**Background**
Builders of automated guided vehicles order their running gear from a catalogue and bolt it into their own frames. They need a drive-steer wheel module: one closed unit that both rolls and steers a single wheel. Vehicles shuttle indoors all day and turn on the spot. Cables that limit steering are a common complaint.

**Goals**
- Carry 500 kg on the wheel.
- Reach 1.8 m/s while steering at 150 deg/s; start at 1.2 m/s².
- Stop 500 kg at 2.5 m/s², also when power fails (ISO 3691-4).
- Steer endlessly, and at rest under full load (50 Nm).
- Report the absolute steering angle at switch-on, plus an independent reference signal each turn.
- Wheel bearing life of 20,000 h at full load and speed; hours of unbroken running at both.
- Change a worn wheel with the vehicle jacked 20 mm.

**Constraints**
- 400 modules a year; factory cost about 2,000 euro, with little money for tooling.
- At most 190 mm wide, 230 mm high and 300 mm long with connectors; 20 kg.
- Parts that swing under the unit stay within a 180 mm circle and 15 mm off the floor.
- Frames bolt on with M8, either vertically on 155 x 116 mm centred on the steering axis, or into the sides on 138 x 37 mm.
- The vehicle supplies 48 V, 740 W continuous, from two drive channels of 30 A peak, and 24 V and 5 V for auxiliaries. Each channel has an M17 hybrid cable. An M17 six-signal cable and an M12 four-pin cable complete the harness.
- Halls of 5 to 40 °C, dusty, mopped floors; no grease on the floor.
- The maker is a drive-technology firm with its own machining and assembly, and regular suppliers of castings, sheet metal, plastics, rubber, gears, heat treatment, coatings, bearings, motors and electronics.

**Design reasoning**

**What the floor asks**

1. *Loads.* 500 kg is 4,905 N on the wheel. A stop at 2.5 m/s² puts 1,250 N at the floor. I choose a 145 mm wheel, so that is 1,250 × 0.0725 = 91 Nm at the axle. Starting needs 600 N plus about 3 % rolling resistance (147 N), or 54 Nm. At 1.8 m/s the wheel turns at 237 rpm.

**Two motors that never move**

2. *Layout.* A traction motor on the swinging carrier is the usual answer, but its cables end endless steering unless slip rings carry 30 A. A fixed traction motor with a separate steering motor avoids that, but one motor must then start and stop the wheel alone. I let two equal fixed motors drive two coaxial rings with a pinion between them. Rings turning against each other roll the wheel; rings turning together swing it. Both motors serve both motions.

3. *Where they stand.* Motor, brake and top gear are 61 mm tall. On top of the 206 mm unit they would pass the 230 mm limit. They stand side by side in front of the steering axis, inside a box 170 wide, 250 long and 77 high.

4. *Ratio.* Each motor gives 1 Nm rated, 3 Nm peak and 4,000 rpm. Steering at 150 deg/s takes 367 rpm of that, so the driving ratio may be at most (4,000 − 367) / 237 = 15.3. The stop needs at least 91 × 0.81 / 6 = 12.3, with 81 % efficiency assumed. I take 14.0.

5. *Input gears.* Motor to ring is 14.7 to 1. In one stage the 156-tooth rim would need a pinion of about 11 teeth, so there are two: 26 to 66, then 27 to 156, all module 1. The two lay shafts are alike, with the pinion low on one and high on the other.

**The ring gears and what passes through them**

6. *Face teeth.* Bevel gears would push their pinion along its shaft and need shimming. Crown rings run with a plain spur pinion, which has no thrust. Each ring has 66 face teeth of module 2 against 15. They lie between radius 66 and 72 and are stubbed to 3.9 mm, so that their tips clear the pinion's root fillets. Both rings are the same piece.

7. *Final train.* The pinion shaft runs through a core inside the rings. From it, 15 teeth drive a 26-tooth idler and a 63-tooth wheel gear, module 1.5. Three more teeth on the wheel gear would lower the carrier by 2.25 mm, to 15.25 mm off the floor before the tread gives. In a stop each idler mesh carries 91 / 0.04725 = 1.93 kN, so its pin sees 3.9 kN. The needle cage is rated 8.4 kN static.

**One thin bearing for weight and tilt**

8. *Steering bearing.* The stop acts 138 mm below it: 1,250 × 0.138 = 172 Nm of tilt. A spaced pair of ball bearings would cost height; a crossed-roller bearing of 110 x 126 x 8 takes weight and tilt in 8 mm. The wheel reaches up through its bore to within 2 mm of the core, which saves 17 mm of height.

9. *Clamping.* The cup under the outer ring and the clamp ring on the upper ring bearing stand 0.3 mm clear of what they are screwed to. Their screws therefore load the bearing rings alone. The spacer ring is ground 0.04 mm proud at each face for the same reason.

**A wheel that comes off sideways**

10. *Overhung wheel.* A fork on both sides would trap the wheel. I hold it from one side, on a roller bearing inside the dished hub and a double-row bearing in the carrier cover. With 13 mm of overhang and 45.5 mm between bearings they carry 6.3 and 1.4 kN. Drawn off its pilot, the wheel drops 15.6 mm round the 72 mm spigot and comes out under the turntable.

11. *Tread.* NDI polyurethane of 95 Shore A, cast hot onto the primed hub round a rib that keys it, with an even 7.5 mm wall. The model still lists TPU, which must be corrected. Injection-moulded TPU would be quicker to make but runs hotter. A common cast polyurethane costs less, but I estimate it at 60 to 70 K above the hall at 2.2 m/s. That is 49 to 57 K at 1.8 m/s, too much for polyurethane's 80 °C in a 40 °C hall. The NDI type has less inner friction; whether it has little enough is open (see the check).

**Stopping without power**

12. *Brakes.* With one brake the second ring stays free and the carrier can swing, so each motor has one, closed by permanent magnets. They slip at 3 Nm: 2 × 3 × 14 = 84 Nm at the wheel, or 104 Nm with the gear losses helping.

**Signals and leads**

13. *Sensors.* A magnet and board under each motor give commutation and travel. A third magnet on the core is read through a 0.9 mm aluminium floor and gives the absolute steering angle, with the electronics outside the grease. An M8 proximity switch sees a steel disc on the pinion shaft once a turn.

14. *Cables.* None crosses a turning joint. Phase leads run from the connector straight to the windings in the upper half. Only the steering feedback cable links the two halves, and it unplugs.

**Making 400 a year**

- *Housing halves:* 6061-T6, milled from plate and anodised. Die-casting tools would not pay back. The split at mid-height opens the gear chamber and motor seats to straight cutters, but for one undercut beside a lay shaft.
- *Plates:* 4 mm 6061-T6, laser cut and countersunk.
- *Gears and pinion shaft:* 16MnCr5, turned, hobbed and case-hardened. Pressed bores and journals are ground. The rings' face teeth are milled.
- *Turntable, axle, lay and motor shafts, lay hubs:* 42CrMo4 from tempered bar, turned, with ground seats.
- *Carrier:* C45, milled from a block and painted.
- *Core, cup, spacer and clamp rings, wheel hub:* C45, turned. Core and cup are zinc plated, since they face the floor side.
- *Carrier cover:* stainless 303, turned, because it meets mop water bare.
- *Guard ring:* S355, turned from tube.
- *Small collars and switch target:* free-cutting steel from the bar.
- *Motor shields and magnet holders:* 6061-T6, turned.
- *Sensor and distribution boards:* FR4, made and populated by an electronics supplier.
- *Bought:* frameless motors, brakes, bearings, seals, connectors, switch, magnets, keys, clips and screws.

**Order of assembly and service**

1. Build axle, wheel gear and bearings into the carrier; close the cover. Fit the idler in the turntable and screw the turntable on.
2. Build the pinion shaft and lower ring onto the core.
3. Build motors, brakes, boards and twin connector into the upper half and wire it on the bench.
4. Screw the cup with its bearing into the lower half and stand the lay shafts in it.
5. Push the turntable up through the bearing; add spacer ring and core.
6. Add the guard ring, then press on the upper lay bearings, which it cannot pass. Add the upper ring and its clamp ring, then the six-signal connector and the M12 plug.
7. Grease the rings and close the halves. Slide on the lay hubs with their gears, grease them, plug in the feedback cable, and fit both plates.
8. Screw on the wheel. It is later changed from outside; the brakes are reached only by parting the halves.

**Check**

- 500 kg: to be tested. The wheel bearings carry it, but the steering bearing, the carrier's screws and the crown teeth need a load test. On the crown teeth, the hardest-worked surfaces, I estimate 1,730 MPa of contact pressure in a stop. Case-hardened steel bears about 1,500 MPa endlessly, so the number of stops they last has to be worked out, and the teeth widened if it is too low.
- 1.8 m/s with 150 deg/s: met, 3,686 of 4,000 rpm.
- Start at 1.2 m/s²: met, 68 Nm against 54.
- Stop at 2.5 m/s²: missed when power fails. The brakes alone give 84 Nm against 91, and reach 104 only because losses help. The motors at their peak give the same, so a stop under power hangs on losses too. To be tested, also for the swing if the brakes slip unequally. They are holding brakes, not for daily stops. Each must slip at no less than 91 / (2 × 14) = 3.25 Nm, so that the stop does not hang on losses, and the two must be matched to limit the swing. Such a pair, and its room, are still to be worked out: 1.4 mm of height is left under the sensor boards' screws, and 2.5 mm of wall between the right brake's well and the lay pinion's undercut. Larger brakes also load the gears more.
- Steering: endless, met; at rest, met for short moves, 78 Nm peak against 50 (26 Nm rated). The windings' heat allows that for about (26 / 50)² = 27 % of the time.
- Angle at switch-on and reference signal: met.
- Bearing life: met straight ahead, about 25,000 h against 20,000 for the weaker bearing at 286 rpm, from the floor load alone. A side force in curves adds 72.5 / 45.5 = 1.6 times itself there; the life with curves is still to be calculated.
- Hours at full load and speed: missed until a drum test proves the tread. It must stay within 40 K of the hall at 1.8 m/s, so it may make at most 40 / 57 = 70 % of a common polyurethane's heat. I have no figure that shows this for the NDI type. If it runs hotter, the drum must set a duty limit, which the brief does not allow. The closed box must also shed 327 × 0.19 = 62 W from the gears and 26 W from the brakes, besides the motors' losses; its temperature in a 40 °C hall needs a calculation before release.
- Wheel change: met, 16 mm of the 20. The wheel needs 15 mm of drop to pass under the turntable and the dish allows 16, so the tread's diameter has to be held.
- Size: met, 170 wide, 206 high, 273 long with connectors, of 190, 230 and 300.
- Swing circle and floor clearance: met, 159 mm of 180 and 17.5 mm against 15, about 16.5 under load. The wheel must therefore be changed before its tread has worn by 1.5 mm.
- Mass: met, about 18 kg of 20.
- M8 patterns, supply and harness: met; the two motors are rated 370 W each, and cruising at 1.8 m/s takes 147 × 1.8 / 0.81 = 327 W from them.
- Dust, water and grease: lip seals, an O-ring and sealed joints; to be tested. The wheel hub, the axle's flange and the guard ring are only blackened and need plating against mop water.
- Cost: not costed; the parts must be priced against the 2,000 euro. Milled housings, repeated gears and catalogue bearings serve it.

To the buyer: the model that follows still has the weaker brakes, and its tread has yet to prove itself on the drum. Both hold up its release, the brakes because people may stand in the vehicle's way, the tread because your vehicles run all day.

design.py (build123d, millimetres) builds the pieces and their assembly, and ends with product, the parts list, where each made piece names the folder of its shop programs. Its other words: bodies: what moves as one, the first standing still; joins: how the copies of a body hold; joints: a tree, each at 0 in the pose drawn; couples: gears, screws, belts and cables; cables: drawn only; order: each copy with the way it comes from, and how far; show: about six seconds of the product at work; stands: false if it is held, hung or bolted down; mounted: what a wall, door or bench holds; part_of: the larger machine; in_place: wound, tied or threaded where it sits; carries: the load of its use; yearly: how many are made in a year; spec: the ratings, loads, sizes and flows of such a product; drives: what moves each axis; tools: tool points with their payload. Part 1 of 3:

FILE: design.py
"""Drive-steer wheel module for automated guided vehicles: two fixed motors roll and steer one wheel through a crown gear differential."""

import math
from functools import cache
from typing import NamedTuple

from build123d import *


class Gear(NamedTuple):
    """Involute spur teeth, pressure angle 20 degrees; a tooth points along +X."""
    module: float
    teeth: int
    shift: float = 0.0
    backlash: float = 0.06

    @property
    def pitch_d(self):
        return self.module * self.teeth

    @property
    def tip_d(self):
        return self.module * (self.teeth + 2 + 2 * self.shift)

    @property
    def root_d(self):
        return self.tip_d - 4.5 * self.module

    @property
    def base_r(self):
        return self.pitch_d / 2 * math.cos(PRESSURE)

    def half_tooth(self, r):
        """Half the angle that a tooth takes at radius r."""
        involute = lambda a: math.tan(a) - a
        thickness = self.module * (math.pi / 2 + 2 * self.shift * math.tan(PRESSURE)) - self.backlash
        return thickness / self.pitch_d + involute(PRESSURE) - involute(math.acos(min(1, self.base_r / r)))


class Turned(NamedTuple):
    """A piece that is round about Z: from start upward, steps of (diameter, end) outside and inside. Outer corners are chamfered, but for the diameters in sharp."""
    start: float
    outside: list
    inside: list = []
    chamfer: float = 0.3
    sharp: tuple = ()


class Holes(NamedTuple):
    """Holes of one size that start at the points and run along way. kind: drilled, tapped, reamed or bored; sink: a 90 degree countersink; counter: (diameter, depth)."""
    at: list
    way: tuple
    d: float
    depth: float
    kind: str = "drilled"
    through: bool = False
    sink: float = 0
    counter: tuple = ()
    fine: float = 0

    @property
    def pitch(self):
        return self.fine or COARSE[self.d]

    @property
    def drill_d(self):
        return {"tapped": lambda: round(self.d - self.pitch, 2), "reamed": lambda: round(self.d - 0.2, 1)}.get(self.kind, lambda: self.d)()

    @property
    def drill_depth(self):
        return self.depth + (0 if self.through else {"tapped": lambda: 2 * self.pitch, "reamed": lambda: 0.8}.get(self.kind, lambda: 0)())


def polar(r, angle, centre=(0, 0)):
    return centre[0] + r * math.cos(math.radians(angle)), centre[1] + r * math.sin(math.radians(angle))


def bearing_to(a, b):
    return math.degrees(math.atan2(b[1] - a[1], b[0] - a[0]))


def circle_of(count, r, first=0.0, centre=(0, 0)):
    return [polar(r, first + 360 * k / count, centre) for k in range(count)]


def both_sides(*points):
    return [(side * x, *rest) for x, *rest in points for side in (1, -1)]


def level(z, points):
    return [(x, y, z) for x, y in points]


def wall(y, points):
    return [(x, y, z) for x, z in points]


def square_of(span, centre=(0, 0)):
    return circle_of(4, span / math.sqrt(2), 45, centre)


def centre_distance(a, b):
    return (a.pitch_d + b.pitch_d) / 2


UP, DOWN, REARWARD, FORWARD, RIGHT, LEFT = (0, 0, 1), (0, 0, -1), (0, 1, 0), (0, -1, 0), (1, 0, 0), (-1, 0, 0)
PRESSURE = math.radians(20)
DRILL_POINT = 140
COARSE = {2.5: 0.45, 3: 0.5, 4: 0.7, 5: 0.8, 6: 1.0, 8: 1.25}
LEAD_IN = 0.4
TIGHT, PRESS, SLIP, GLUE_GAP, PILOT_PLAY = 0.01, 0.03, 0.03, 0.05, 0.06  # on a shaft's diameter: bearing journal, pressed gear, sliding hub, bonded seat, pilot
NIP = 0.02  # off the bore that a bought ring or pin is pressed into (N7)

# ---------------------------------------------------------------- main sizes
WHEEL_D = 145
AXLE_Z = WHEEL_D / 2
SPLIT_Z = 167.5  # heights inside the box count from the joint of its halves
WIDTH, FRONT, REAR, HALF_H = 170, -165, 85, 38.5
FRONT_R, REAR_R = 3, 1
PLATE_T, PLATE_R, PLATE_GAP = 4, 1, 0.4
PLATE_SEAT, COVER_SEAT = PLATE_T - HALF_H, 33.5
BAY_END = -84

# ---------------------------------------------------------------- gearing
MOTOR_GEAR, LAY_WHEEL_GEAR = Gear(1, 26), Gear(1, 66)
LAY_PINION_GEAR, RIM_GEAR = Gear(1, 27), Gear(1, 156, backlash=0.12)  # the rim has room to grow in the quench
CROWN_PINION_GEAR, CROWN_TEETH = Gear(2, 15, 0.15), 66
SHAFT_GEAR, IDLER_GEAR, WHEEL_GEAR = Gear(1.5, 15, 0.2, 0.08), Gear(1.5, 26, -0.2, 0.08), Gear(1.5, 63, 0.2, 0.08)
INPUT_RATIO = LAY_WHEEL_GEAR.teeth / MOTOR_GEAR.teeth * RIM_GEAR.teeth / LAY_PINION_GEAR.teeth  # 14.7, motor to ring
CROWN_RATIO = CROWN_TEETH / CROWN_PINION_GEAR.teeth
FINAL_RATIO = WHEEL_GEAR.teeth / SHAFT_GEAR.teeth
DRIVE_RATIO = INPUT_RATIO / CROWN_RATIO * FINAL_RATIO  # 14.0, motor to wheel
IDLER_H = AXLE_Z + centre_distance(WHEEL_GEAR, IDLER_GEAR) - SPLIT_Z
PINION_H = IDLER_H + centre_distance(IDLER_GEAR, SHAFT_GEAR)
LAY_ANGLE, MOTOR_ANGLE = -65.5, -76  # seen from the steering axis, and from the lay shaft
LAYS = both_sides(polar(centre_distance(RIM_GEAR, LAY_PINION_GEAR), LAY_ANGLE))
MOTORS = both_sides(polar(centre_distance(LAY_WHEEL_GEAR, MOTOR_GEAR), MOTOR_ANGLE, LAYS[0]))
MOTOR_RATED, MOTOR_PEAK, MOTOR_RPM = 1.0, 3.0, 4000  # N m, 1/min
ROLL_EFFICIENCY, STEER_EFFICIENCY = 0.81, 0.89  # through five meshes, and through two

# ---------------------------------------------------------------- bearings (bore, outside, width)
MAIN_BEARING, RING_BEARING = (110, 126, 8), (100, 116, 8)
WHEEL_BEARING, COVER_BEARING = (30, 62, 16), (25, 42, 13)  # NUP206, 3905
B6201, B6001, B6900, B6800 = (12, 32, 10), (12, 28, 8), (10, 22, 6), (10, 19, 5)
NEEDLE_BEARING, THRUST_WASHER = (10, 14, 13), (10, 24, 1)  # K10x14x13, AS1024
NEEDLE_PLAY = 0.03  # on the idler's bore: the needles run in it and on the pin
WAVE_H = 0.7  # fitted height of a wave washer, which takes up the tolerances between a shaft's two bearings
CLAMP_GAP = 0.3  # a bearing's clamp stands clear of what it is screwed to, so that the screws load the ring alone
DOWEL, LONG_DOWEL, SMALL_DOWEL = (5, 12), (5, 20), (4, 10)  # diameter, length
DOWEL_SLOT_L, DOWEL_SLOT_PLAY = 0.4, 0.02  # between the centres of a dowel's slot, and across it

# ---------------------------------------------------------------- the angle sensors' magnets, magnetised across
MAGNET_D, MAGNET_T, HOLDER_D, HOLDER_L, HOLDER_SPIGOT_L = 6, 2.5, 8, 5, 1.8
HOLDER = Turned(-HOLDER_SPIGOT_L, [(MAGNET_D, 0), (HOLDER_D, HOLDER_L)])
MAGNET_SEAT = Holes([(0, 0, HOLDER_L)], DOWN, MAGNET_D + GLUE_GAP, MAGNET_T, "flat")

# ---------------------------------------------------------------- steering joint
CUP_D, CUP_LOW, TABLE_LOW, MAIN_LOW = 144, -38, -37.5, -33.5
MAIN_TOP = MAIN_LOW + MAIN_BEARING[2]
TABLE_SEAL = (115, 122, 3)
TABLE_TOP, CHAMBER_FLOOR, RING_ROOF, CHAMBER_TOP = -20.5, -22, 27.2, 29.2
CHAMBER_D, CLAMP_ROOM_D, SHOULDER_D = RIM_GEAR.tip_d + 1, 110, 121
GUARD_D, GUARD_BORE = 168, 160
WINDOW_W, WINDOW_H = 72, 19
CUP_SEAT, CUP_SLEEVE_D, CUP_SLEEVE_ROOM, SHOULDER_ROOT_R = -29.5, 130, 0.2, 1  # the housing steps down round the sleeve, close behind its shoulder
CUP_SCREWS = circle_of(12, 68.5, 15)  # tightened to 1 N m
CUP = Turned(CUP_LOW, [(CUP_D - PILOT_PLAY, CUP_SEAT - CLAMP_GAP), (CUP_SLEEVE_D, MAIN_TOP - CLAMP_GAP)], [(TABLE_SEAL[1], MAIN_LOW), (MAIN_BEARING[1], MAIN_TOP - CLAMP_GAP)], LEAD_IN)
CUP_THREADS = Holes(level(CUP_SEAT - CLAMP_GAP, CUP_SCREWS), DOWN, 4, 5.3, "tapped")
GUARD = Turned(-WINDOW_H / 2 + 0.05, [(GUARD_D - 0.1, WINDOW_H / 2 - 0.05)], [(GUARD_BORE, WINDOW_H / 2 - 0.05)], LEAD_IN)
SWITCH_FACE, SWITCH_L, SWITCH_FLAT = -77.6, 30, -83.5  # set 1.1 off the target by its thread
SWITCH_THREAD = Holes([(0, SWITCH_FLAT, PINION_H)], REARWARD, 8, 4.5, "tapped", True, fine=1)

# Crown ring, from the pinion's axis downward
RING_BACK, RING_SEAT, CROWN_TIP, CROWN_ROOT = -24, -15, -13.7, -17.6
CROWN_IN, CROWN_OUT, CROWN_RELIEF, CROWN_PLAY, CROWN_LEAST_GAP = 66, 72, 5.2, 0.1, 1.1  # the face teeth start at the pitch circle and are stubbed, so their tips clear the pinion's root fillets
# The teeth press the ring's lip onto its thin bearing, which is bonded in: a press fit would take up its play.
RING = Turned(RING_BACK, [(RIM_GEAR.tip_d, CROWN_ROOT), (2 * CROWN_OUT, CROWN_TIP)], [(RING_BEARING[1] + SLIP, RING_SEAT), (110, CROWN_TIP)], sharp=(RIM_GEAR.tip_d, 2 * CROWN_OUT))

# Turntable and gear core
RING_BEARING_TOP = PINION_H - RING_SEAT + RING_BEARING[2]
CORE_TOP = RING_BEARING_TOP - CLAMP_GAP
CLAMP_TOP, ABUTMENT_D = RING_BEARING_TOP + 3, 107  # ABUTMENT_D: what bears on the ring bearings' inner rings
TABLE = Turned(TABLE_LOW, [(TABLE_SEAL[0], MAIN_LOW), (MAIN_BEARING[0] + TIGHT, MAIN_TOP - CLAMP_GAP), (RING_BEARING[0] - PILOT_PLAY, TABLE_TOP)], chamfer=LEAD_IN)
# The spacer ring is ground to suit its two measured bearings, longer at each face by STACK_NIP: the core screws clamp both inner rings before the core lands.
STACK_NIP = 0.04
SPACER_RING = Turned(MAIN_TOP - STACK_NIP, [(116, MAIN_TOP + 2.5), (ABUTMENT_D, TABLE_TOP + STACK_NIP)], [(RING_BEARING[0], TABLE_TOP + STACK_NIP)])
CORE = Turned(TABLE_TOP, [(RING_BEARING[0] + TIGHT, PINION_H + RING_SEAT), (ABUTMENT_D, PINION_H - RING_SEAT), (RING_BEARING[0] + TIGHT, CORE_TOP)])
CLAMP_RING = Turned(RING_BEARING_TOP, [(ABUTMENT_D, CLAMP_TOP)], [(72, CLAMP_TOP)])
WHEEL_SLOT_L, WHEEL_SLOT_STEP, WHEEL_SLOT_TOP_L, SLOT_R = 95, -29, 69, 4.5
WHEEL_SLOT_FRONT, WHEEL_SLOT_REAR, WHEEL_SLOT_REAR_R = -22.5, 26, 10  # behind the wheel there is room to draw it off its pilot
GEAR_PLANE, GEAR_W, IDLER_W = -36.5, 13, 12.8
GEAR_SLOT_L, GEAR_SLOT_W, CORE_SLOT_W = 45, 15, 15.2
CORE_SCREWS, CORE_DOWELS = both_sides((27, 32.5), (27, -28)), both_sides((41.5, 0))
CORE_DOWEL_PROUD = 12  # the dowels guide the core before its teeth meet
CARRIER_SCREWS, CARRIER_DOWELS = both_sides((29, -38.7), (38.5, -29.3)), both_sides((23, -46))
TOE_SCREWS = both_sides((14, -47.8))  # ahead of the gear slot, where the overhung wheel would lift the carrier's flange
CARRIER_SCREW_SEAT, TOE_SCREW_SEAT, CORE_SCREW_SEAT = -32, -31, 11.5
CLAMP_SCREWS = both_sides((20, 41), (45.5, 0), (27, -37))
IDLER_PIN_L, IDLER_PIN_START = 26, -49.5
CORE_RECESS_D, CORE_RECESS_FLOOR = 53, RING_BEARING_TOP - HOLDER_L
TABLE_CARRIER_HOLES = Holes(level(TABLE_TOP, CARRIER_SCREWS), DOWN, 6.6, TABLE_TOP - TABLE_LOW, through=True, counter=(10.5, TABLE_TOP - CARRIER_SCREW_SEAT))
TABLE_TOE_HOLES = Holes(level(TABLE_TOP, TOE_SCREWS), DOWN, 5.5, TABLE_TOP - TABLE_LOW, through=True, counter=(9, TABLE_TOP - TOE_SCREW_SEAT))
TABLE_CORE_THREADS = Holes(level(TABLE_TOP, CORE_SCREWS), DOWN, 6, 10, "tapped")
TABLE_CORE_DOWELS = Holes(level(TABLE_TOP, CORE_DOWELS), DOWN, LONG_DOWEL[0] - NIP, TABLE_TOP - WHEEL_SLOT_STEP, "reamed", True, 5.6)
TABLE_CARRIER_DOWELS = Holes(level(TABLE_LOW, CARRIER_DOWELS), UP, SMALL_DOWEL[0], 5.5, "reamed", sink=4.6)
TABLE_PIN_HOLE = Holes([(0, -MAIN_BEARING[0] / 2 - 0.1, IDLER_H)], REARWARD, NEEDLE_BEARING[0] - NIP, 33, "reamed", True)
CORE_SCREW_HOLES = Holes(level(CORE_TOP, CORE_SCREWS), DOWN, 6.6, CORE_TOP - TABLE_TOP, through=True, counter=(10.5, CORE_TOP - CORE_SCREW_SEAT))
CORE_DOWEL_HOLES = Holes(level(TABLE_TOP, CORE_DOWELS), UP, LONG_DOWEL[0], CORE_DOWEL_PROUD + 0.5, "reamed", sink=5.6)
CORE_CLAMP_THREADS = Holes(level(CORE_TOP, CLAMP_SCREWS), DOWN, 4, 8.2, "tapped")
CORE_HOLDER_SEAT = MAGNET_SEAT._replace(at=[(0, 0, CORE_RECESS_FLOOR)])
CLAMP_HOLES = Holes(level(CLAMP_TOP, CLAMP_SCREWS), DOWN, 4.5, CLAMP_TOP - RING_BEARING_TOP, through=True, sink=9)

# Pinion shaft, along Y
CORE_FLAT, CORE_REAR = -51.5, 54
OUTER_SEAT, INNER_SEAT = GEAR_PLANE - 8, GEAR_PLANE + 9  # the bearings' faces toward the gear; the tail bearing locates the shaft, the front one floats
PINION_IN, PINION_OUT, TARGET_T, COLLAR_L = 3 - CROWN_IN, -1 - CROWN_OUT, 3.5, 3
PINION_HUB_END = OUTER_SEAT - B6001[2] - COLLAR_L
CORE_INNER_BORE = Holes([(0, CORE_REAR, PINION_H)], FORWARD, B6201[1], CORE_REAR - INNER_SEAT, "bored")
CORE_PASSAGE = Holes([(0, INNER_SEAT, PINION_H)], FORWARD, 28.5, 3, "flat", True)
CORE_OUTER_BORE = Holes([(0, GEAR_PLANE - CORE_SLOT_W / 2, PINION_H)], FORWARD, B6001[1], 10, "bored", True)
CORE_MOUTH = Holes([(0, CORE_FLAT, PINION_H)], REARWARD, B6001[1], 1, "bored", True, B6001[1] + 2 * LEAD_IN)
SHAFT_CLIP_AT = INNER_SEAT + B6201[2]
CORE_CLIP_GROOVE = (33.7, SHAFT_CLIP_AT, SHAFT_CLIP_AT + 1.3)  # DIN 472 - 32
PINION_SHAFT = Turned(PINION_OUT + 0.3, [(B6001[0] + TIGHT, OUTER_SEAT), (15.5, GEAR_PLANE - GEAR_W / 2), (SHAFT_GEAR.tip_d, GEAR_PLANE + GEAR_W / 2),
                                         (17, INNER_SEAT), (B6201[0] + TIGHT, SHAFT_CLIP_AT + 3.5)], sharp=(SHAFT_GEAR.tip_d,))
PINION_SHAFT_GROOVE = (9, SHAFT_CLIP_AT, SHAFT_CLIP_AT + 1.2)  # DIN 6799 - 9
PINION_SHAFT_THREAD = Holes([(0, 0, PINION_SHAFT.start)], UP, 5, 10.5, "tapped")
CROWN_PINION = Turned(PINION_OUT, [(CROWN_PINION_GEAR.tip_d, PINION_IN), (19, PINION_HUB_END)], [(B6001[0] + TIGHT - PRESS, PINION_HUB_END)], sharp=(CROWN_PINION_GEAR.tip_d,))  # pressed on; its key is a safeguard
PINION_COLLAR = Turned(0, [(15.5, COLLAR_L)], [(B6001[0] + 0.1, COLLAR_L)])
TARGET = Turned(-TARGET_T, [(16, 0)])
TARGET_HOLE = Holes([(0, 0, -TARGET_T)], UP, 5.5, TARGET_T, through=True, sink=11.2)
IDLER = Turned(-IDLER_W / 2, [(IDLER_GEAR.tip_d, IDLER_W / 2)], [(NEEDLE_BEARING[1] + NEEDLE_PLAY, IDLER_W / 2)], sharp=(IDLER_GEAR.tip_d,))

# Parallel keys to DIN 6885, of bright C45: (width, height, length), depth in the shaft, depth in the hub
PINION_KEY, LAY_KEY, AXLE_KEY = (4, 4, 14), (3, 3, 14), (8, 7, 28)
KEYWAYS = {3: (1.8, 1.4), 4: (2.5, 1.8), 8: (4, 3.3)}
PINION_KEY_AT, AXLE_KEY_AT = -63.5, -35.5

# ---------------------------------------------------------------- motors and lay shafts
STATOR_D, STATOR_BORE, STACK_LOW, STACK_TOP, WINDING_H, WINDING_D = 60, 39, 1.5, 19.5, 4, 56
ROTOR_D, ROTOR_BORE = 38, 30
MOTOR_BEARING_LOW, DECK, MOTOR_BOSS_D, WINDING_ROOM_D, WINDING_ROOM_TOP = 17.3, 26.5, 27, 57, 24
MOTOR_SEAL = (14, 20, 3)  # runs on the pinion's hub, and keeps the grease from bearing, windings and brake
SHIELD_T, SHIELD_FLOOR, EAR_W, EAR_R, EAR_BLEND = 6, -3, 8, 35, 3.5
SHIELD_BEARING_LOW = WAVE_H - SHIELD_T
EAR_HOLES = circle_of(4, EAR_R, 45)
BRAKE_D, BRAKE_H, BRAKE_EAR_T, BRAKE_PILOT_D, BRAKE_PILOT_L, BRAKE_THREAD_L = 56, 22, 3, 52, 1, 6
BRAKE_TOP = -SHIELD_T
BRAKE_LOW = BRAKE_TOP - BRAKE_H
ARMATURE_D, ARMATURE_T, ARMATURE_TOP, ARMATURE_HUB_L, AIR_GAP, BRAKE_FLAT = 50, 3, BRAKE_TOP - 1.5, 13, 0.2, 4
MAGNET_DEPTH = 1.4  # of the sensor's magnet inside the brake's back
TOP_GEAR_LOW, TOP_GEAR_TOP = DECK + 0.6, 32.9
MOTOR_SHAFT = Turned(BRAKE_LOW + MAGNET_DEPTH + HOLDER_L, [(B6800[0] - PILOT_PLAY, SHIELD_BEARING_LOW), (B6800[0] + TIGHT, SHIELD_BEARING_LOW + B6800[2]), (12.5, STACK_LOW - 1.2), (33, STACK_LOW),
                                                           (ROTOR_BORE - GLUE_GAP, MOTOR_BEARING_LOW - 0.8), (13.5, MOTOR_BEARING_LOW), (B6900[0] + TIGHT, TOP_GEAR_TOP)])
BRAKE_FLAT_END = ARMATURE_TOP + 0.5
MOTOR_HOLDER_SEAT = MAGNET_SEAT._replace(at=[(0, 0, MOTOR_SHAFT.start)], way=UP)
MOTOR_PINION = Turned(MOTOR_BEARING_LOW + B6900[2], [(MOTOR_SEAL[0], TOP_GEAR_LOW - 0.2), (MOTOR_GEAR.tip_d, TOP_GEAR_TOP)], [(B6900[0] + TIGHT - PRESS, TOP_GEAR_TOP)], LEAD_IN, (MOTOR_GEAR.tip_d,))
SHIELD = Turned(BRAKE_TOP - BRAKE_PILOT_L, [(BRAKE_PILOT_D - PILOT_PLAY, BRAKE_TOP), (2 * EAR_R + EAR_W, 0), (STATOR_D - GLUE_GAP, STACK_LOW)], [(15, BRAKE_TOP), (B6800[1], 0), (WINDING_ROOM_D, STACK_LOW)],
                sharp=(2 * EAR_R + EAR_W,))
SHIELD_HOLES = Holes(level(0, EAR_HOLES), DOWN, 3.4, SHIELD_T, through=True)
SHIELD_SCREWS = [(x + dx, y + dy) for x, y in MOTORS for dx, dy in EAR_HOLES]
# The lay gears are pressed on: the right pinion on its shaft, the left pinion and both wheels on hubs, which drive through two keys each.
LAY_LOW, LAY_HIGH, LAY_COLLAR_L, LAY_PINION_W, LAY_CLIP_AT = -28.5, 9.5, 1, 7, 31.2  # LAY_LOW, LAY_HIGH: undersides of the bearings
LAY_PINION_BORE, LAY_WHEEL_BORE, LAY_SHOULDER_D, LAY_HUB_HEAD = 17, 20, 13.5, TOP_GEAR_TOP - 1
LAY_PRESS, LAY_HUB_PLAY = 0.04, 0.04  # on the ground seats (h6) of the gears, which drive by friction alone; off the hub's seat, since the gears close the hub's bore
LAY_LEVELS = [PINION_H + RING_BACK, DECK - LAY_PINION_W]  # undersides of the right and the left pinion
LAY_ROOM_FLOOR = LAY_LEVELS[1] - 0.5
# Both bearings are tight on the shaft and slide in their seats; the upper one goes on after the guard ring, which can't pass it.
LAY_SHAFT = Turned(LAY_LOW, [(B6900[0] + TIGHT, LAY_LOW + B6900[2]), (LAY_SHOULDER_D, LAY_LEVELS[0]), (LAY_PINION_BORE + LAY_PRESS, LAY_LEVELS[0] + LAY_PINION_W), (19, LAY_LEVELS[0] + LAY_PINION_W + 1.5),
                             (LAY_SHOULDER_D, LAY_HIGH), (B6900[0] + TIGHT, LAY_HIGH + B6900[2] - 0.3), (B6900[0] - LAY_HUB_PLAY, 33.2)])
LAY_SHAFT_GROOVE = (9.6, LAY_CLIP_AT, LAY_CLIP_AT + 1.1)  # DIN 471 - 10
LAY_KEY_AT, LAY_KEY_RUN_OUT = LAY_CLIP_AT - 0.2 - LAY_KEY[2] / 2, 5
LAY_COLLAR = Turned(0, [(LAY_SHOULDER_D, LAY_COLLAR_L)], [(B6900[0], LAY_COLLAR_L)], 0)
LAY_PINION = Turned(0, [(LAY_PINION_GEAR.tip_d, LAY_PINION_W)], [(LAY_PINION_BORE, LAY_PINION_W)], sharp=(LAY_PINION_GEAR.tip_d,))
LAY_HUB = Turned(LAY_HIGH + B6900[2] + LAY_COLLAR_L, [(LAY_PINION_BORE + LAY_PRESS, DECK), (LAY_WHEEL_BORE + LAY_PRESS, LAY_HUB_HEAD), (24, TOP_GEAR_TOP)], [(B6900[0], LAY_CLIP_AT - 0.15), (17, TOP_GEAR_TOP)])
LAY_HUB_KEYWAYS = B6900[0] + 2 * KEYWAYS[LAY_KEY[0]][1]  # across both
LAY_WHEEL = Turned(DECK, [(24, TOP_GEAR_LOW), (LAY_WHEEL_GEAR.tip_d, TOP_GEAR_TOP)], [(LAY_WHEEL_BORE, LAY_HUB_HEAD), (54, TOP_GEAR_TOP)], sharp=(LAY_WHEEL_GEAR.tip_d,))
GEAR_ROOM = 1  # on the diameter, round a gear's tips
# The shafts stand in narrow slots, which leave a wide land at the joint. The right one comes in sideways, lifted clear of its seat, with its pinion in an undercut.
LAY_SLOT_W, LAY_SLOT_L, LAY_LIFT = B6900[1] + 1.4, 27, 6.7
LAY_UNDERCUT_TOP = LAY_LEVELS[0] + LAY_PINION_W + LAY_LIFT + 0.3

# ---------------------------------------------------------------- boards
BOARD_T, BOARD_HOLE_D, BOARD_SPACER_L, SENSOR_SPACER_L = 1.6, 2.7, 3.5, 1
SENSOR_L, SENSOR_W, SENSOR_R, SENSOR_HOLES = 26, 20, 2, both_sides((9.5, 0))
STEER_SENSOR_H, SENSOR_FLOOR, SENSOR_BOSS_D, SENSOR_BOSS_LOW, POST_ROOM_D, POST_ROOM_TOP = 28.1, 27, 51, 21, 14, 26.1
HUB_BOARD_L, HUB_BOARD_W, HUB_BOARD_R, HUB_BOARD_Y, HUB_BOARD_HOLES = 33, 34, 3.5, -131.5, [(0, -6.2), (11, 12.4)]
SOCKET_PITCH, SOCKET_H = 6.2, 2.9
SOCKETS = {name: (x, row * SOCKET_PITCH) for name, x, row in [  # the distribution board's upright sockets
    ("right brake", 11, -2), ("left brake", -11, -2), ("right thermistor", 11, -1), ("left thermistor", -11, -1), ("right sensor", 9, 0), ("left sensor", -9, 0),
    ("right channel", 9, 1), ("left channel", -9, 1), ("feedback", -10, 2), ("steering sensor", 0, 2)]}
GALLERY_FLOOR, FRONT_WALL, BAY_FLOOR, WELL_FLOOR = 11, -160.5, -26, BRAKE_LOW - 0.5

# ---------------------------------------------------------------- housing
MOUNT_HOLES, MOUNT_POCKET_W, MOUNT_POCKET_X, MOUNT_LOW, MOUNT_HIGH = both_sides((77.5, 58), (77.5, -58)), 15.5, 70, -29.5, 28  # for M8 bolts
SIDE_HOLE_Y, SIDE_HOLE_H = 69, 18.5
RELIEF_FLOOR = -28.5
AISLE_X = 27  # the walls of the aisle between the motors run into their wells without a feather edge
HOUSING_SCREWS, HOUSING_SCREW_SEAT, BAY_SCREW_SEAT = both_sides((62, 72), (79, -90)), 28.5, 28
FRONT_SCREW, FRONT_SCREW_SEAT = (0, -156), -29.2  # from below, clear of the leads in the gallery
HOUSING_DOWELS = [(49, 77), (-79, -79)]
PLATE_SCREWS = [*both_sides((80, -160)), (-80, -89.5), (75, -104), (23.5, -129), (-5, -87), (60, -57)]
COVER_SCREWS, ROOF_SCREWS = both_sides((80, -160), (80, -101), (6, -107), (18.5, 7)), both_sides((8, -58), (57, -46))  # of the top cover
COVER_SIDE, COVER_STEP, COVER_WAIST, COVER_REAR, TONGUE_X, TONGUE_END, COVER_R = 77, -56, 66, -30, 24, 16, 8
PRY_NOTCHES = [*both_sides((76.3, FRONT)), *both_sides((WIDTH / 2, -94))]
JOINT_NOTCHES = both_sides((WIDTH / 2, -67))
NOTCH_D, NOTCH_H = 2.5, 1.5
LABEL_AT, LABEL_R, LABEL_T = (-47, -65), 15, 0.15
FIELD_DEPTH = 0.5
FIELD_FACE = FRONT + FIELD_DEPTH
FIELDS = [(-50, 31, -33.5, 32.5), (34, 40, -33.5, -17), (47, 70, -32.5, 0)]  # spot faces on the front wall: x from, to, height from, to
TWIN_AT, SINGLE_AT, M12_AT = (-35, 13.5), (-35, -19.5), (59.5, -21)
FLANGE_W, FLANGE_T, FLANGE_SPAN, M12_FLANGE_W, M12_FLANGE_T, M12_SPAN = 23, 3, 17.2, 20, 4, 14
BARREL_Y, BARREL_D, SLEEVE_D, SLEEVE_START, MOUTH, TWIN_PITCH = -14.8, 18, 16.4, 37, 50, 20
SEAM, DIMPLE_D, DIMPLE_X, TWIN_WEB_END = 0.3, 3.5, 34, 21.5  # on the connectors' shells
WIRE_HOLE_D, BASE_BORE, TWIN_HOLE_D = 12, 14, 16

LOWER_CUP_HOLES = Holes(level(CHAMBER_FLOOR, CUP_SCREWS), DOWN, 4.5, CHAMBER_FLOOR - CUP_SEAT, through=True, sink=9)
LOWER_LAY_SEATS = Holes(level(CHAMBER_FLOOR, LAYS), DOWN, B6900[1], CHAMBER_FLOOR - LAY_LOW + WAVE_H, "bored", sink=B6900[1] + 2 * LEAD_IN)
# An anvil backs each lay shaft through the floor while its upper bearing is pressed on; the bottom plate and its sealant shut the holes
LOWER_ANVIL_HOLES = Holes(level(LAY_LOW - WAVE_H, LAYS), DOWN, 9, LAY_LOW - WAVE_H - PLATE_SEAT, through=True)
LOWER_SCREW_THREADS = Holes(level(0, HOUSING_SCREWS), DOWN, 5, 13.3, "tapped")
LOWER_FRONT_SCREW_HOLE = Holes(level(PLATE_SEAT, [FRONT_SCREW]), UP, 5.5, -PLATE_SEAT, through=True, counter=(9, FRONT_SCREW_SEAT - PLATE_SEAT))
LOWER_DOWEL_HOLES = Holes(level(0, HOUSING_DOWELS), DOWN, DOWEL[0] - NIP, 6.5, "reamed", sink=5.6)
LOWER_MOUNT_HOLES = Holes(level(0, MOUNT_HOLES), DOWN, 9, -MOUNT_LOW, through=True)
LOWER_PLATE_THREADS = Holes(level(PLATE_SEAT, PLATE_SCREWS), UP, 4, 7.5, "tapped")
LOWER_LOCATING_HOLES = Holes(level(-HALF_H, both_sides((78.5, -73))), UP, 4, 8, "reamed", sink=4.6)
LOWER_FLANGE_THREADS = Holes(wall(FIELD_FACE, square_of(FLANGE_SPAN, SINGLE_AT) + square_of(M12_SPAN, M12_AT)), REARWARD, 2.5, 6, "tapped")
LOWER_WIRE_HOLES = Holes(wall(FIELD_FACE, [SINGLE_AT, M12_AT]), REARWARD, WIRE_HOLE_D, 4.5, "flat")
UPPER_STATOR_SEATS = Holes(level(0, MOTORS), UP, STATOR_D, MOTOR_BEARING_LOW, "bored", sink=STATOR_D + 2 * LEAD_IN)
UPPER_MOTOR_SEATS = Holes(level(MOTOR_BEARING_LOW, MOTORS), UP, B6900[1] - NIP, B6900[2], "bored", sink=B6900[1] + 2 * LEAD_IN)
UPPER_LAY_SEATS = Holes(level(0, LAYS), UP, B6900[1], LAY_HIGH + B6900[2], "bored", sink=B6900[1] + 2 * LEAD_IN)
UPPER_SEAL_SEATS = Holes(level(DECK, MOTORS), DOWN, MOTOR_SEAL[1], DECK - MOTOR_PINION.start, "bored", True, MOTOR_SEAL[1] + 2 * LEAD_IN)
UPPER_SHAFT_PASSAGES = Holes(level(LAY_ROOM_FLOOR, LAYS), DOWN, 19.5, LAY_ROOM_FLOOR - LAY_HIGH - B6900[2], "milled", True)
UPPER_SHIELD_THREADS = Holes(level(0, SHIELD_SCREWS), UP, 3, 7.8, "tapped")
UPPER_DOWEL_HOLES = Holes(level(0, HOUSING_DOWELS), UP, DOWEL[0], 6.5, "reamed", sink=5.6)
UPPER_MOUNT_HOLES = Holes(level(0, MOUNT_HOLES), UP, 9, MOUNT_HIGH, through=True)
UPPER_REAR_SCREW_HOLES = Holes(level(HALF_H, HOUSING_SCREWS[:2]), DOWN, 5.5, HALF_H, through=True, counter=(9, HALF_H - HOUSING_SCREW_SEAT))
UPPER_BAY_SCREW_HOLES = Holes(level(COVER_SEAT, HOUSING_SCREWS[2:]), DOWN, 5.5, COVER_SEAT, through=True, counter=(9, COVER_SEAT - BAY_SCREW_SEAT))
UPPER_FRONT_THREAD = Holes(level(0, [FRONT_SCREW]), UP, 5, GALLERY_FLOOR, "tapped", True)
UPPER_COVER_THREADS = Holes(level(COVER_SEAT, COVER_SCREWS), DOWN, 4, 7.5, "tapped")
UPPER_ROOF_THREADS = Holes(level(COVER_SEAT, ROOF_SCREWS), DOWN, 4, COVER_SEAT - RING_ROOF, "tapped", True)
UPPER_SENSOR_THREADS = Holes(level(STEER_SENSOR_H, SENSOR_HOLES), DOWN, 2.5, 5.1, "tapped")
UPPER_BOARD_THREADS = Holes([(x, HUB_BOARD_Y + y, GALLERY_FLOOR) for x, y in HUB_BOARD_HOLES], DOWN, 2.5, 6, "tapped")
UPPER_FLANGE_THREADS = Holes(wall(FIELD_FACE, square_of(FLANGE_SPAN, TWIN_AT)), REARWARD, 2.5, 8.3, "tapped")
UPPER_WIRE_HOLE = Holes(wall(FIELD_FACE, [TWIN_AT]), REARWARD, TWIN_HOLE_D, 9, "flat")
PLATE_HOLES = Holes(level(0, PLATE_SCREWS), UP, 4.5, PLATE_T, through=True, sink=9)
COVER_HOLES = Holes(level(PLATE_T, COVER_SCREWS + ROOF_SCREWS), DOWN, 4.5, PLATE_T, through=True, sink=9)
EAR_ROOM, EAR_ROOM_FLOOR, SHIELD_ROOM_D, WELL_D, WIRE_WAY_FLOOR = 1.4, -13, STATOR_D + 0.8, BRAKE_D + 1, 30.2
SWITCH_ROOM, SWITCH_ROOF, NUT_ROOM_W, NUT_ROOM_FRONT, NUT_ROOM_H = 8.2, 9.5, 30, -93, 11.5  # the nut turns freely, and a thin spanner reaches it from above


def side_threads(side, half):
    """The M8 mounting threads in the right (1) or left (-1) face of the upper (1) or lower (-1) half."""
    return Holes([(side * WIDTH / 2, y, half * SIDE_HOLE_H) for y in (-SIDE_HOLE_Y, SIDE_HOLE_Y)], (-side, 0, 0), 8, 12, "tapped")


# ---------------------------------------------------------------- carrier and wheel, from the wheel's centre
CARRIER_W, CARRIER_FACE, CARRIER_BACK, CARRIER_TOP, CARRIER_LOW = 109, -54, -23, 54.5, -55
CARRIER_CORNER = [(CARRIER_W / 2, -30), (48, -46.5), (39.5, CARRIER_LOW)]
FLANGE_TOP, SKIRT_R, SKIRT_END, SKIRT_GAP, FORK_R, FORK_RELIEF = SPLIT_Z + TABLE_LOW - AXLE_Z, 59.5, 9, 105, 4.2, 0.6
GEAR_CASE_D, GEAR_CASE_FLOOR, GEAR_SLOT_END, SPIGOT_D, SPIGOT_END = 102, GEAR_PLANE + GEAR_SLOT_W / 2, 43.5, 72, 3
AXLE_SEAL, CIRCLIP, AXLE_BEARING_AT = (40, 52, 5), (65, 2), -21
AXLE_BEARING_END = AXLE_BEARING_AT + WHEEL_BEARING[2]
CIRCLIP_GROOVE = (CIRCLIP[0], AXLE_BEARING_AT - 2.15, AXLE_BEARING_AT)  # DIN 472 - 62
LID_T, LID_D, LID_SQUARE, LID_CORNER_R, LID_BLEND, LID_SPAN = 3, 108, 96, 7, 20, 82
BOSS_D, BOSS_TOP, BOSS_R, PLUG_AT = 50, -76, 2, 44
LID_PILOT_END, OUTER_BEARING_AT = CARRIER_FACE + 5, -65
LID = Turned(BOSS_TOP, [(BOSS_D, CARRIER_FACE - LID_T), (130, CARRIER_FACE), (GEAR_CASE_D - PILOT_PLAY, LID_PILOT_END)], [(0, BOSS_TOP + 2), (40, OUTER_BEARING_AT - 0.5), (COVER_BEARING[1], LID_PILOT_END)], LEAD_IN, (BOSS_D, 130))
O_RING = (99, 1.5)
O_RING_GROOVE = (GEAR_CASE_D - 2.4, CARRIER_FACE + 1.2, CARRIER_FACE + 3.3)
LID_HOLES = Holes(level(CARRIER_FACE - LID_T, square_of(LID_SPAN)), UP, 5.5, LID_T, through=True)
LID_PLUG_THREAD = Holes([(PLUG_AT, 0, CARRIER_FACE - LID_T)], UP, 8, LID_PILOT_END - CARRIER_FACE + LID_T, "tapped", True, fine=1)
CARRIER_LID_THREADS = Holes(wall(CARRIER_FACE, square_of(LID_SPAN)), REARWARD, 5, 10.5, "tapped")
CARRIER_GEAR_CASE = Holes([(0, CARRIER_FACE, 0)], REARWARD, GEAR_CASE_D, GEAR_CASE_FLOOR - CARRIER_FACE, "milled", sink=GEAR_CASE_D + 1.6)
CARRIER_SEAT = Holes([(0, GEAR_CASE_FLOOR, 0)], REARWARD, WHEEL_BEARING[1], AXLE_BEARING_END - GEAR_CASE_FLOOR, "bored", sink=WHEEL_BEARING[1] + 1.6)
CARRIER_SEAL_SEAT = Holes([(0, AXLE_BEARING_END, 0)], REARWARD, AXLE_SEAL[1], SPIGOT_END - AXLE_BEARING_END + 0.5, "bored", True)
CARRIER_SEAL_MOUTH = Holes([(0, SPIGOT_END, 0)], FORWARD, AXLE_SEAL[1], 1, "bored", True, AXLE_SEAL[1] + 1.6)
SCREW_RELIEF = (6.6, 5)  # lengthens the carrier screws' grip, so that they keep their preload
CARRIER_TOP_THREADS = Holes(level(FLANGE_TOP, CARRIER_SCREWS[2:]), DOWN, 6, 16.2, "tapped", counter=SCREW_RELIEF)
CARRIER_CASE_THREADS = Holes(level(FLANGE_TOP, CARRIER_SCREWS[:2]), DOWN, 6, 18.5, "tapped", True, counter=SCREW_RELIEF)
CARRIER_TOE_THREADS = Holes(level(FLANGE_TOP, TOE_SCREWS), DOWN, 5, 9.5, "tapped", True)
CARRIER_DOWEL_HOLES = Holes(level(FLANGE_TOP, CARRIER_DOWELS), DOWN, SMALL_DOWEL[0] - NIP, 5.2, "reamed", sink=4.6)
CARRIER_SIDE_HOLE = Holes([(CARRIER_W / 2, -34, 46.5)], LEFT, 3.5, 5)
CARRIER_BOTTOM_HOLES = Holes(level(CARRIER_LOW, both_sides((34, -30))), UP, 3.5, 5)
AXLE_FLANGE, WEB_START, WHEEL_PILOT, WHEEL_PILOT_L = 4, 14, 40, 4
WHEEL_SCREWS = circle_of(6, 28, 30)
AXLE = Turned(-73, [(COVER_BEARING[0] - SLIP, OUTER_BEARING_AT), (COVER_BEARING[0] + TIGHT, AXLE_BEARING_AT + 0.3), (WHEEL_BEARING[0] + TIGHT, AXLE_BEARING_END), (AXLE_SEAL[0], AXLE_FLANGE),
                    (SPIGOT_D, WEB_START), (WHEEL_PILOT - SLIP, WEB_START + WHEEL_PILOT_L)], chamfer=0.6)
AXLE_THREAD = (25, 1.5, AXLE.start, OUTER_BEARING_AT)  # M25 x 1.5 for a KM 5 locknut
AXLE_THREAD_RELIEF = (22.8, OUTER_BEARING_AT - 1, OUTER_BEARING_AT + 2)
AXLE_FLANGE_THREADS = Holes(level(WEB_START, WHEEL_SCREWS), DOWN, 8, WEB_START - AXLE_FLANGE, "tapped", True)
WHEEL_GEAR_BLANK = Turned(-50, [(39, GEAR_PLANE - GEAR_W / 2), (WHEEL_GEAR.tip_d, GEAR_PLANE + GEAR_W / 2), (39, AXLE_BEARING_AT)], [(COVER_BEARING[0], AXLE_BEARING_AT)], LEAD_IN, (WHEEL_GEAR.tip_d,))
AXLE_SPACER = Turned(OUTER_BEARING_AT + COVER_BEARING[2], [(30, WHEEL_GEAR_BLANK.start)], [(COVER_BEARING[0] + 0.1, WHEEL_GEAR_BLANK.start)])
HUB_D, HUB_W, TREAD_W, TREAD_R = 116, 42, 37.5, 2.5
DISH_D, WHEEL_DROP = 104, 15.6  # off its pilot, the wheel drops round the spigot until it passes under the turntable
RIB_D, RIB_W = 130, 30  # inside the tread: keys it, and leaves it an even wall of 7.5 that gives about 1 mm under the rated load
HUB = Turned(-HUB_W / 2, [(HUB_D, -RIB_W / 2), (RIB_D, RIB_W / 2), (HUB_D, HUB_W / 2)], [(DISH_D, WEB_START), (WHEEL_PILOT, HUB_W / 2)], 0.6, (HUB_D,))
HUB_HOLES = Holes(level(HUB_W / 2, WHEEL_SCREWS), DOWN, 9, HUB_W / 2 - WEB_START, through=True)


# ================================================================ features
def corners(piece):
    """The half section of a turned piece as (radius, z, chamfer), counter-clockwise."""
    def steps(rows):
        starts = [piece.start, *(end for _, end in rows)]
        return [(d / 2, z) for (d, end), begin in zip(rows, starts) for z in (begin, end)]
    ring = steps(piece.outside) + steps(piece.inside or [(0, piece.outside[-1][1])])[::-1]
    out = []
    for a, b, c in zip(ring[-1:] + ring, ring, ring[1:] + ring[:1]):
        convex = (b[0] - a[0]) * (c[1] - b[1]) - (b[1] - a[1]) * (c[0] - b[0]) > 0
        room = min(math.dist(a, b), math.dist(b, c)) > 2.4 * piece.chamfer
        out.append((*b, piece.chamfer if convex and room and b[0] and 2 * b[0] not in piece.sharp else 0))
    return out


def chamfered(ring):
    """The points of an outline (x, y, chamfer) with its chamfers cut."""
    toward = lambda p, q: tuple(u + (v - u) * p[2] / math.dist(p[:2], q[:2]) for u, v in zip(p[:2], q[:2]))
    return [point for a, b, c in zip(ring[-1:] + ring, ring, ring[1:] + ring[:1]) for point in ((toward(b, a), toward(b, c)) if b[2] else (b[:2],))]


def half_section(points):
    with BuildSketch(Plane.XZ) as section:
        Polygon(*points, align=None)
    return section.sketch


def turn(piece, mode=Mode.ADD):
    revolve(half_section(chamfered(corners(piece))), Axis.Z, mode=mode)


def groove(d, start, end, to_d):
    revolve(half_section([(d / 2, start), (to_d / 2, start), (to_d / 2, end), (d / 2, end)]), Axis.Z, mode=Mode.SUBTRACT)


def layer(outline, start, end, plane=Plane.XY, mode=Mode.ADD):
    extrude(plane.offset(start) * outline, end - start, plane.z_dir, mode=mode)


def pocket(outline, start, end, plane=Plane.XY):
    layer(outline, start, end, plane, Mode.SUBTRACT)


def drill(*sets):
    """Threads stand at their major diameter; a blind hole ends in the drill's point."""
    for holes in sets:
        r, core = holes.d / 2, holes.drill_d / 2
        mouth = [(holes.counter[0] / 2, 0), (holes.counter[0] / 2, holes.counter[1]), (r, holes.counter[1])] if holes.counter else [(holes.sink / 2, 0), (r, holes.sink / 2 - r)] if holes.sink else [(r, 0)]
        end = [(0, holes.depth)]
        if holes.kind in ("drilled", "tapped", "reamed") and not holes.through:
            end = [(core, holes.depth), (core, holes.drill_depth)] * (core < r) + [(0, holes.drill_depth + core / math.tan(math.radians(DRILL_POINT / 2)))]
        tool = Solid.revolve(half_section([(0, 0), *mouth, (r, holes.depth), *end]).face(), 360, Axis.Z)
        add([Plane(spot, z_dir=holes.way) * tool for spot in holes.at], mode=Mode.SUBTRACT)


def discs(d, spots=((0, 0),)):
    with BuildSketch() as outline:
        with Locations(*spots):
            Circle(d / 2)
    return outline.sketch


def annulus(d, bore, spots=((0, 0),)):
    with BuildSketch() as outline:
        with Locations(*spots):
            Circle(d / 2)
            Circle(bore / 2, mode=Mode.SUBTRACT)
    return outline.sketch


def oblong(length, width, r=0.0, spots=((0, 0),)):
    with BuildSketch() as outline:
        with Locations(*spots):
            RectangleRounded(length, width, r) if r else Rectangle(length, width)
    return outline.sketch


def rounded(points):
    """A polygon through (x, y) or (x, y, corner radius)."""
    with BuildSketch() as outline:
        Polygon(*(p[:2] for p in points), align=None)
        for x, y, r in (p for p in points if len(p) > 2):
            fillet(outline.vertices().sort_by_distance((x, y, 0))[0], r)
    return outline.sketch


def symmetric(points):
    """The right half of an outline, and its mirror image."""
    return [*points, *((-x, *rest) for x, *rest in reversed(points))]


def dowel_slot(holes):
    """Draws the first of two dowel holes out along their line, so that their distance may scatter"""
    with BuildSketch() as outline:
        with Locations(holes.at[0][:2]):
            SlotCenterToCenter(DOWEL_SLOT_L, holes.d + DOWEL_SLOT_PLAY, rotation=bearing_to(*holes.at))
    return outline.sketch


def hob(gear, start, end):
    """Cuts the gaps between the teeth."""
    root, tip, pitch = gear.root_d / 2, gear.tip_d / 2, 360 / gear.teeth
    low = max(root, gear.base_r)
    flank = [(r, math.degrees(gear.half_tooth(r))) for r in (low + (tip + 0.1 - low) * k for k in (0, 0.08, 0.25, 0.5, 0.75, 1))]
    near, far = [polar(r, a) for r, a in flank], [polar(r, pitch - a) for r, a in flank]
    feet = [polar(root, flank[0][1]), polar(root, pitch - flank[0][1])]
    with BuildSketch() as gap:
        with BuildLine():
            Spline(near)
            Polyline(near[-1], polar(tip + 0.6, pitch / 2), far[-1])
            Spline(far)
            Polyline([near[0], *feet, far[0]] if low > root else feet)
        make_face()
    cutter = Solid.extrude(Pos(0, 0, start) * gap.face(), (0, 0, end - start))
    add([Rot(0, 0, pitch * k) * cutter for k in range(gear.teeth)], mode=Mode.SUBTRACT)


def hub_keyway(bore, key, start, end):
    reach = bore / 2 + KEYWAYS[key[0]][1]
    pocket(oblong(reach, key[0], spots=[(reach / 2, 0)]), start, end)

def key_outline(key, middle, run_out=0.0):
    """A keyway's outline in the YZ plane; run_out carries it on past the shaft's upper end."""
    with BuildSketch() as outline:
        with Locations((0, middle + run_out / 2)):
            SlotOverall(key[2] + run_out, key[0], rotation=90)
    return outline.sketch


def shaft_keyway(d, key, middle, run_out=0.0, side=1):
    pocket(key_outline(key, middle, run_out), side * (d / 2 - KEYWAYS[key[0]][0]), side * (d / 2 + 0.1), Plane.YZ)


FACING = Plane(origin=(0, 0, 0), x_dir=(1, 0, 0), z_dir=(0, -1, 0))  # x and height as seen from the front; its offset is -y


# ================================================================ outlines of the housing
def box_outline():
    return rounded(symmetric([(WIDTH / 2, FRONT, FRONT_R), (WIDTH / 2, REAR, REAR_R)]))


def window_outline():
    """The guard ring's groove, which breaks out of both sides and of the rear."""
    with BuildSketch() as outline:
        Circle(GUARD_D / 2)
        Rectangle(WIDTH + 24, WINDOW_W)
        Rectangle(WINDOW_W, REAR + 12, align=(Align.CENTER, Align.MIN))
    return outline.sketch


def mount_pockets():
    return oblong(30, MOUNT_POCKET_W, 3.5, [(math.copysign(MOUNT_POCKET_X + 15, x), y) for x, y in MOUNT_HOLES])


def relief_pockets():
    with BuildSketch() as outline:
        add(rounded([(81, 69.5, 3.2), (81, 82, 3.2), (55, 82, 3.2), (55, 74, 3.2), (63, 65, 3.2), (68, 69.5, 3.2)]))
        mirror(about=Plane.YZ)
    return outline.sketch


def motor_bay():
    """The dry bay in the lower half: two wells, the aisle between them and the gallery behind the connectors"""
    with BuildSketch() as outline:
        with Locations(*MOTORS):
            Circle(WELL_D / 2)
        add(rounded([(-43, FRONT_WALL, 5.5), (67, FRONT_WALL, 5.5), (67, -135), (AISLE_X, -135), (AISLE_X, -102, 5.5), (-AISLE_X, -102, 5.5), (-AISLE_X, -135), (-43, -135)]))
        add(rounded(symmetric([(16, FRONT_WALL - 1), (16, FRONT_WALL), (5.5, FRONT_WALL, 5.2), (5.5, FRONT_SCREW[1] + 5.5, 4.5)])), mode=Mode.SUBTRACT)
    return outline.sketch


def shield_ears(room=0.0, spots=((0, 0),)):
    with BuildSketch() as outline:
        with Locations(*spots):
            for angle in (45, -45):
                SlotCenterToCenter(2 * EAR_R, EAR_W + 2 * room, rotation=angle)
    return outline.sketch


def service_window():
    """Reaches the motors' sensor boards from below"""
    with BuildSketch() as outline:
        with Locations(*MOTORS):
            Circle(19)
        with Locations((0, -143)):
            SlotOverall(114, 13)
    return outline.sketch


def switch_room():
    return oblong(2 * SWITCH_ROOM, 46, 6.5, [(0, -95)])


def nut_room(end):
    """Round the switch's nut, from NUT_ROOM_FRONT to end"""
    return oblong(NUT_ROOM_W, end - NUT_ROOM_FRONT, 3.2, [(0, (NUT_ROOM_FRONT + end) / 2)])


def lay_slots(width, lays):
    """From the lay shafts into the gear chamber"""
    with BuildSketch() as outline:
        for lay in lays:
            inward = bearing_to(lay, (0, 0))
            with Locations(polar(LAY_SLOT_L / 2, inward, lay)):
                SlotCenterToCenter(LAY_SLOT_L, width, rotation=inward)
    return outline.sketch


def switch_flat():
    return oblong(30, 36)


def plate_outline():
    with BuildSketch() as outline:
        add(rounded([(-WIDTH / 2, FRONT, PLATE_R), (WIDTH / 2, FRONT, PLATE_R), (WIDTH / 2, -81.2, PLATE_R), (73.5, -81.2, 3), (66.3, -68, 3), (66.3, -53, 5.5), (61, -47.7), (-55.7, -47.7),
                     (-55.7, BAY_END - PLATE_GAP, 2), (-WIDTH / 2, BAY_END - PLATE_GAP, PLATE_R)]))
        Circle(CUP_D / 2 + PLATE_GAP, mode=Mode.SUBTRACT)
    return outline.sketch


def plate_recess():
    return rounded([(-100, FRONT - 15), (100, FRONT - 15), (100, -80.8), (73.8, -80.8, 2.6), (66.7, -67.9, 2.6), (66.7, -52.8, 5.5), (45, -31), (-60.5, -20), (-60.5, BAY_END, 1), (-100, BAY_END)])


def cover_outline():
    """The top cover lies on the bay and is let in over the top gears and the steering sensor; it laps the gear rooms by 3.5 or more"""
    end = BAY_END - PLATE_GAP
    return rounded(symmetric([(WIDTH / 2, FRONT, PLATE_R), (WIDTH / 2, end, PLATE_R), (COVER_SIDE, end), (COVER_SIDE, -66.2, PLATE_R), (72, -66.2), (COVER_WAIST, COVER_STEP),
                              (COVER_WAIST, COVER_REAR, COVER_R), (TONGUE_X, COVER_REAR), (TONGUE_X, TONGUE_END, COVER_R)]))


def cover_recess():
    side, waist, tongue, rear, end, r = (size + PLATE_GAP for size in (COVER_SIDE, COVER_WAIST, TONGUE_X, COVER_REAR, TONGUE_END, COVER_R))
    return rounded(symmetric([(100, FRONT - 15), (100, BAY_END), (side, BAY_END), (side, COVER_STEP, r), (waist, COVER_STEP), (waist, rear, r), (tongue, rear), (tongue, end, r)]))


def top_gear_rooms():
    with BuildSketch() as outline:
        add(discs(LAY_WHEEL_GEAR.tip_d + GEAR_ROOM, LAYS))
        add(discs(MOTOR_GEAR.tip_d + GEAR_ROOM, MOTORS))
    return outline.sketch


def gallery():
    """The dry room in the upper half, for the distribution board and the leads"""
    with BuildSketch() as outline:
        with Locations((0, FRONT_WALL + 5.25)):
            SlotOverall(93, 10.5)
        add(oblong(HUB_BOARD_L + 2, HUB_BOARD_W + 12, 4.2, [(0, HUB_BOARD_Y - 5)]))
    return outline.sketch


def lead_notches():
    """From the gallery to both end windings, for the thermistors' leads"""
    return oblong(52, 6, 2.8, [(0, HUB_BOARD_Y + SOCKETS["right thermistor"][1])])


def risers():
    return oblong(11, 12.5, 4.2, both_sides((12, FRONT_WALL + 6.25)))


def sensor_room():
    return oblong(SENSOR_L + 2, SENSOR_W + 9, 3.2, [(0, -3.5)])


def chip_room():
    return oblong(14, SENSOR_W - 2, 3.2)


def wire_way():
    """Potted with sealant round the steering sensor's cable"""
    return oblong(3.2, 104, 1.55, [(0, -64)])


def fields(half):
    """The spot faces on the front wall of the upper (1) or lower (-1) half; they run out over the joint."""
    with BuildSketch() as outline:
        for left, right, low, top in FIELDS:
            low, top = (low, top if top < 0 else 4) if half < 0 else (-4, top)
            if top > 0 or half < 0:
                add(oblong(right - left, top - low, 1.6, [((left + right) / 2, (low + top) / 2)]))
    return outline.sketch


def carrier_outline():
    return rounded(symmetric([*CARRIER_CORNER[::-1], (CARRIER_W / 2, CARRIER_TOP)]))


def skirt_outline():
    """The carrier's flange, which bears on the turntable and forks round the wheel."""
    with BuildSketch() as outline:
        Circle(SKIRT_R)
        add(rounded(symmetric([(SKIRT_GAP / 2, CARRIER_BACK, FORK_R), (SKIRT_GAP / 2, SKIRT_END), (70, SKIRT_END), (70, 70)])), mode=Mode.SUBTRACT)
    return outline.sketch


def fork_relief():
    """The fork only shields the seal; it stands clear of the turntable, so that the load goes through the carrier's body"""
    return oblong(34, 60, SLOT_R, both_sides((SKIRT_R - 3, CARRIER_BACK + 29)))


def wheel_slot(length):
    return rounded(symmetric([(length / 2, WHEEL_SLOT_FRONT, SLOT_R), (length / 2, WHEEL_SLOT_REAR, WHEEL_SLOT_REAR_R)]))


def gear_slot(width=GEAR_SLOT_W):
    return oblong(GEAR_SLOT_L, width, SLOT_R, [(0, GEAR_PLANE)])


def core_flat():
    return oblong(50, 34, spots=[(0, PINION_H)])


def lid_outline():
    with BuildSketch() as outline:
        Circle(LID_D / 2)
        RectangleRounded(LID_SQUARE, LID_SQUARE, LID_CORNER_R)
        fillet(outline.vertices().filter_by(lambda v: abs(math.hypot(v.X, v.Y) - LID_D / 2) < 0.01 and min(abs(v.X), abs(v.Y)) > 1), LID_BLEND)
    return outline.sketch


def shield_outline():
    with BuildSketch() as outline:
        Circle((STATOR_D - GLUE_GAP) / 2 + 0.2)
        add(shield_ears())
        fillet(outline.vertices().filter_by(lambda v: math.hypot(v.X, v.Y) < STATOR_D / 2 + 0.3 and min(abs(v.X), abs(v.Y)) > 1), EAR_BLEND)
    return outline.sketch


def crown_gap_width(r, z):
    """Half the gap between two face teeth at radius r and height z from the pinion's axis, negative below it: the rack that rolls on the pinion there."""
    rolling = r / CROWN_RATIO
    slope = math.tan(math.acos(CROWN_PINION_GEAR.base_r / rolling))
    width = lambda h: max(rolling * CROWN_PINION_GEAR.half_tooth(rolling) + (rolling + h) * slope + CROWN_PLAY, CROWN_LEAST_GAP / 2)
    return width(CROWN_ROOT) + (width(CROWN_TIP) - width(CROWN_ROOT)) * (z - CROWN_ROOT) / (CROWN_TIP - CROWN_ROOT)


CROWN_SECTIONS = (CROWN_IN - 0.3, (CROWN_IN + CROWN_OUT) / 2, CROWN_OUT + 0.1)
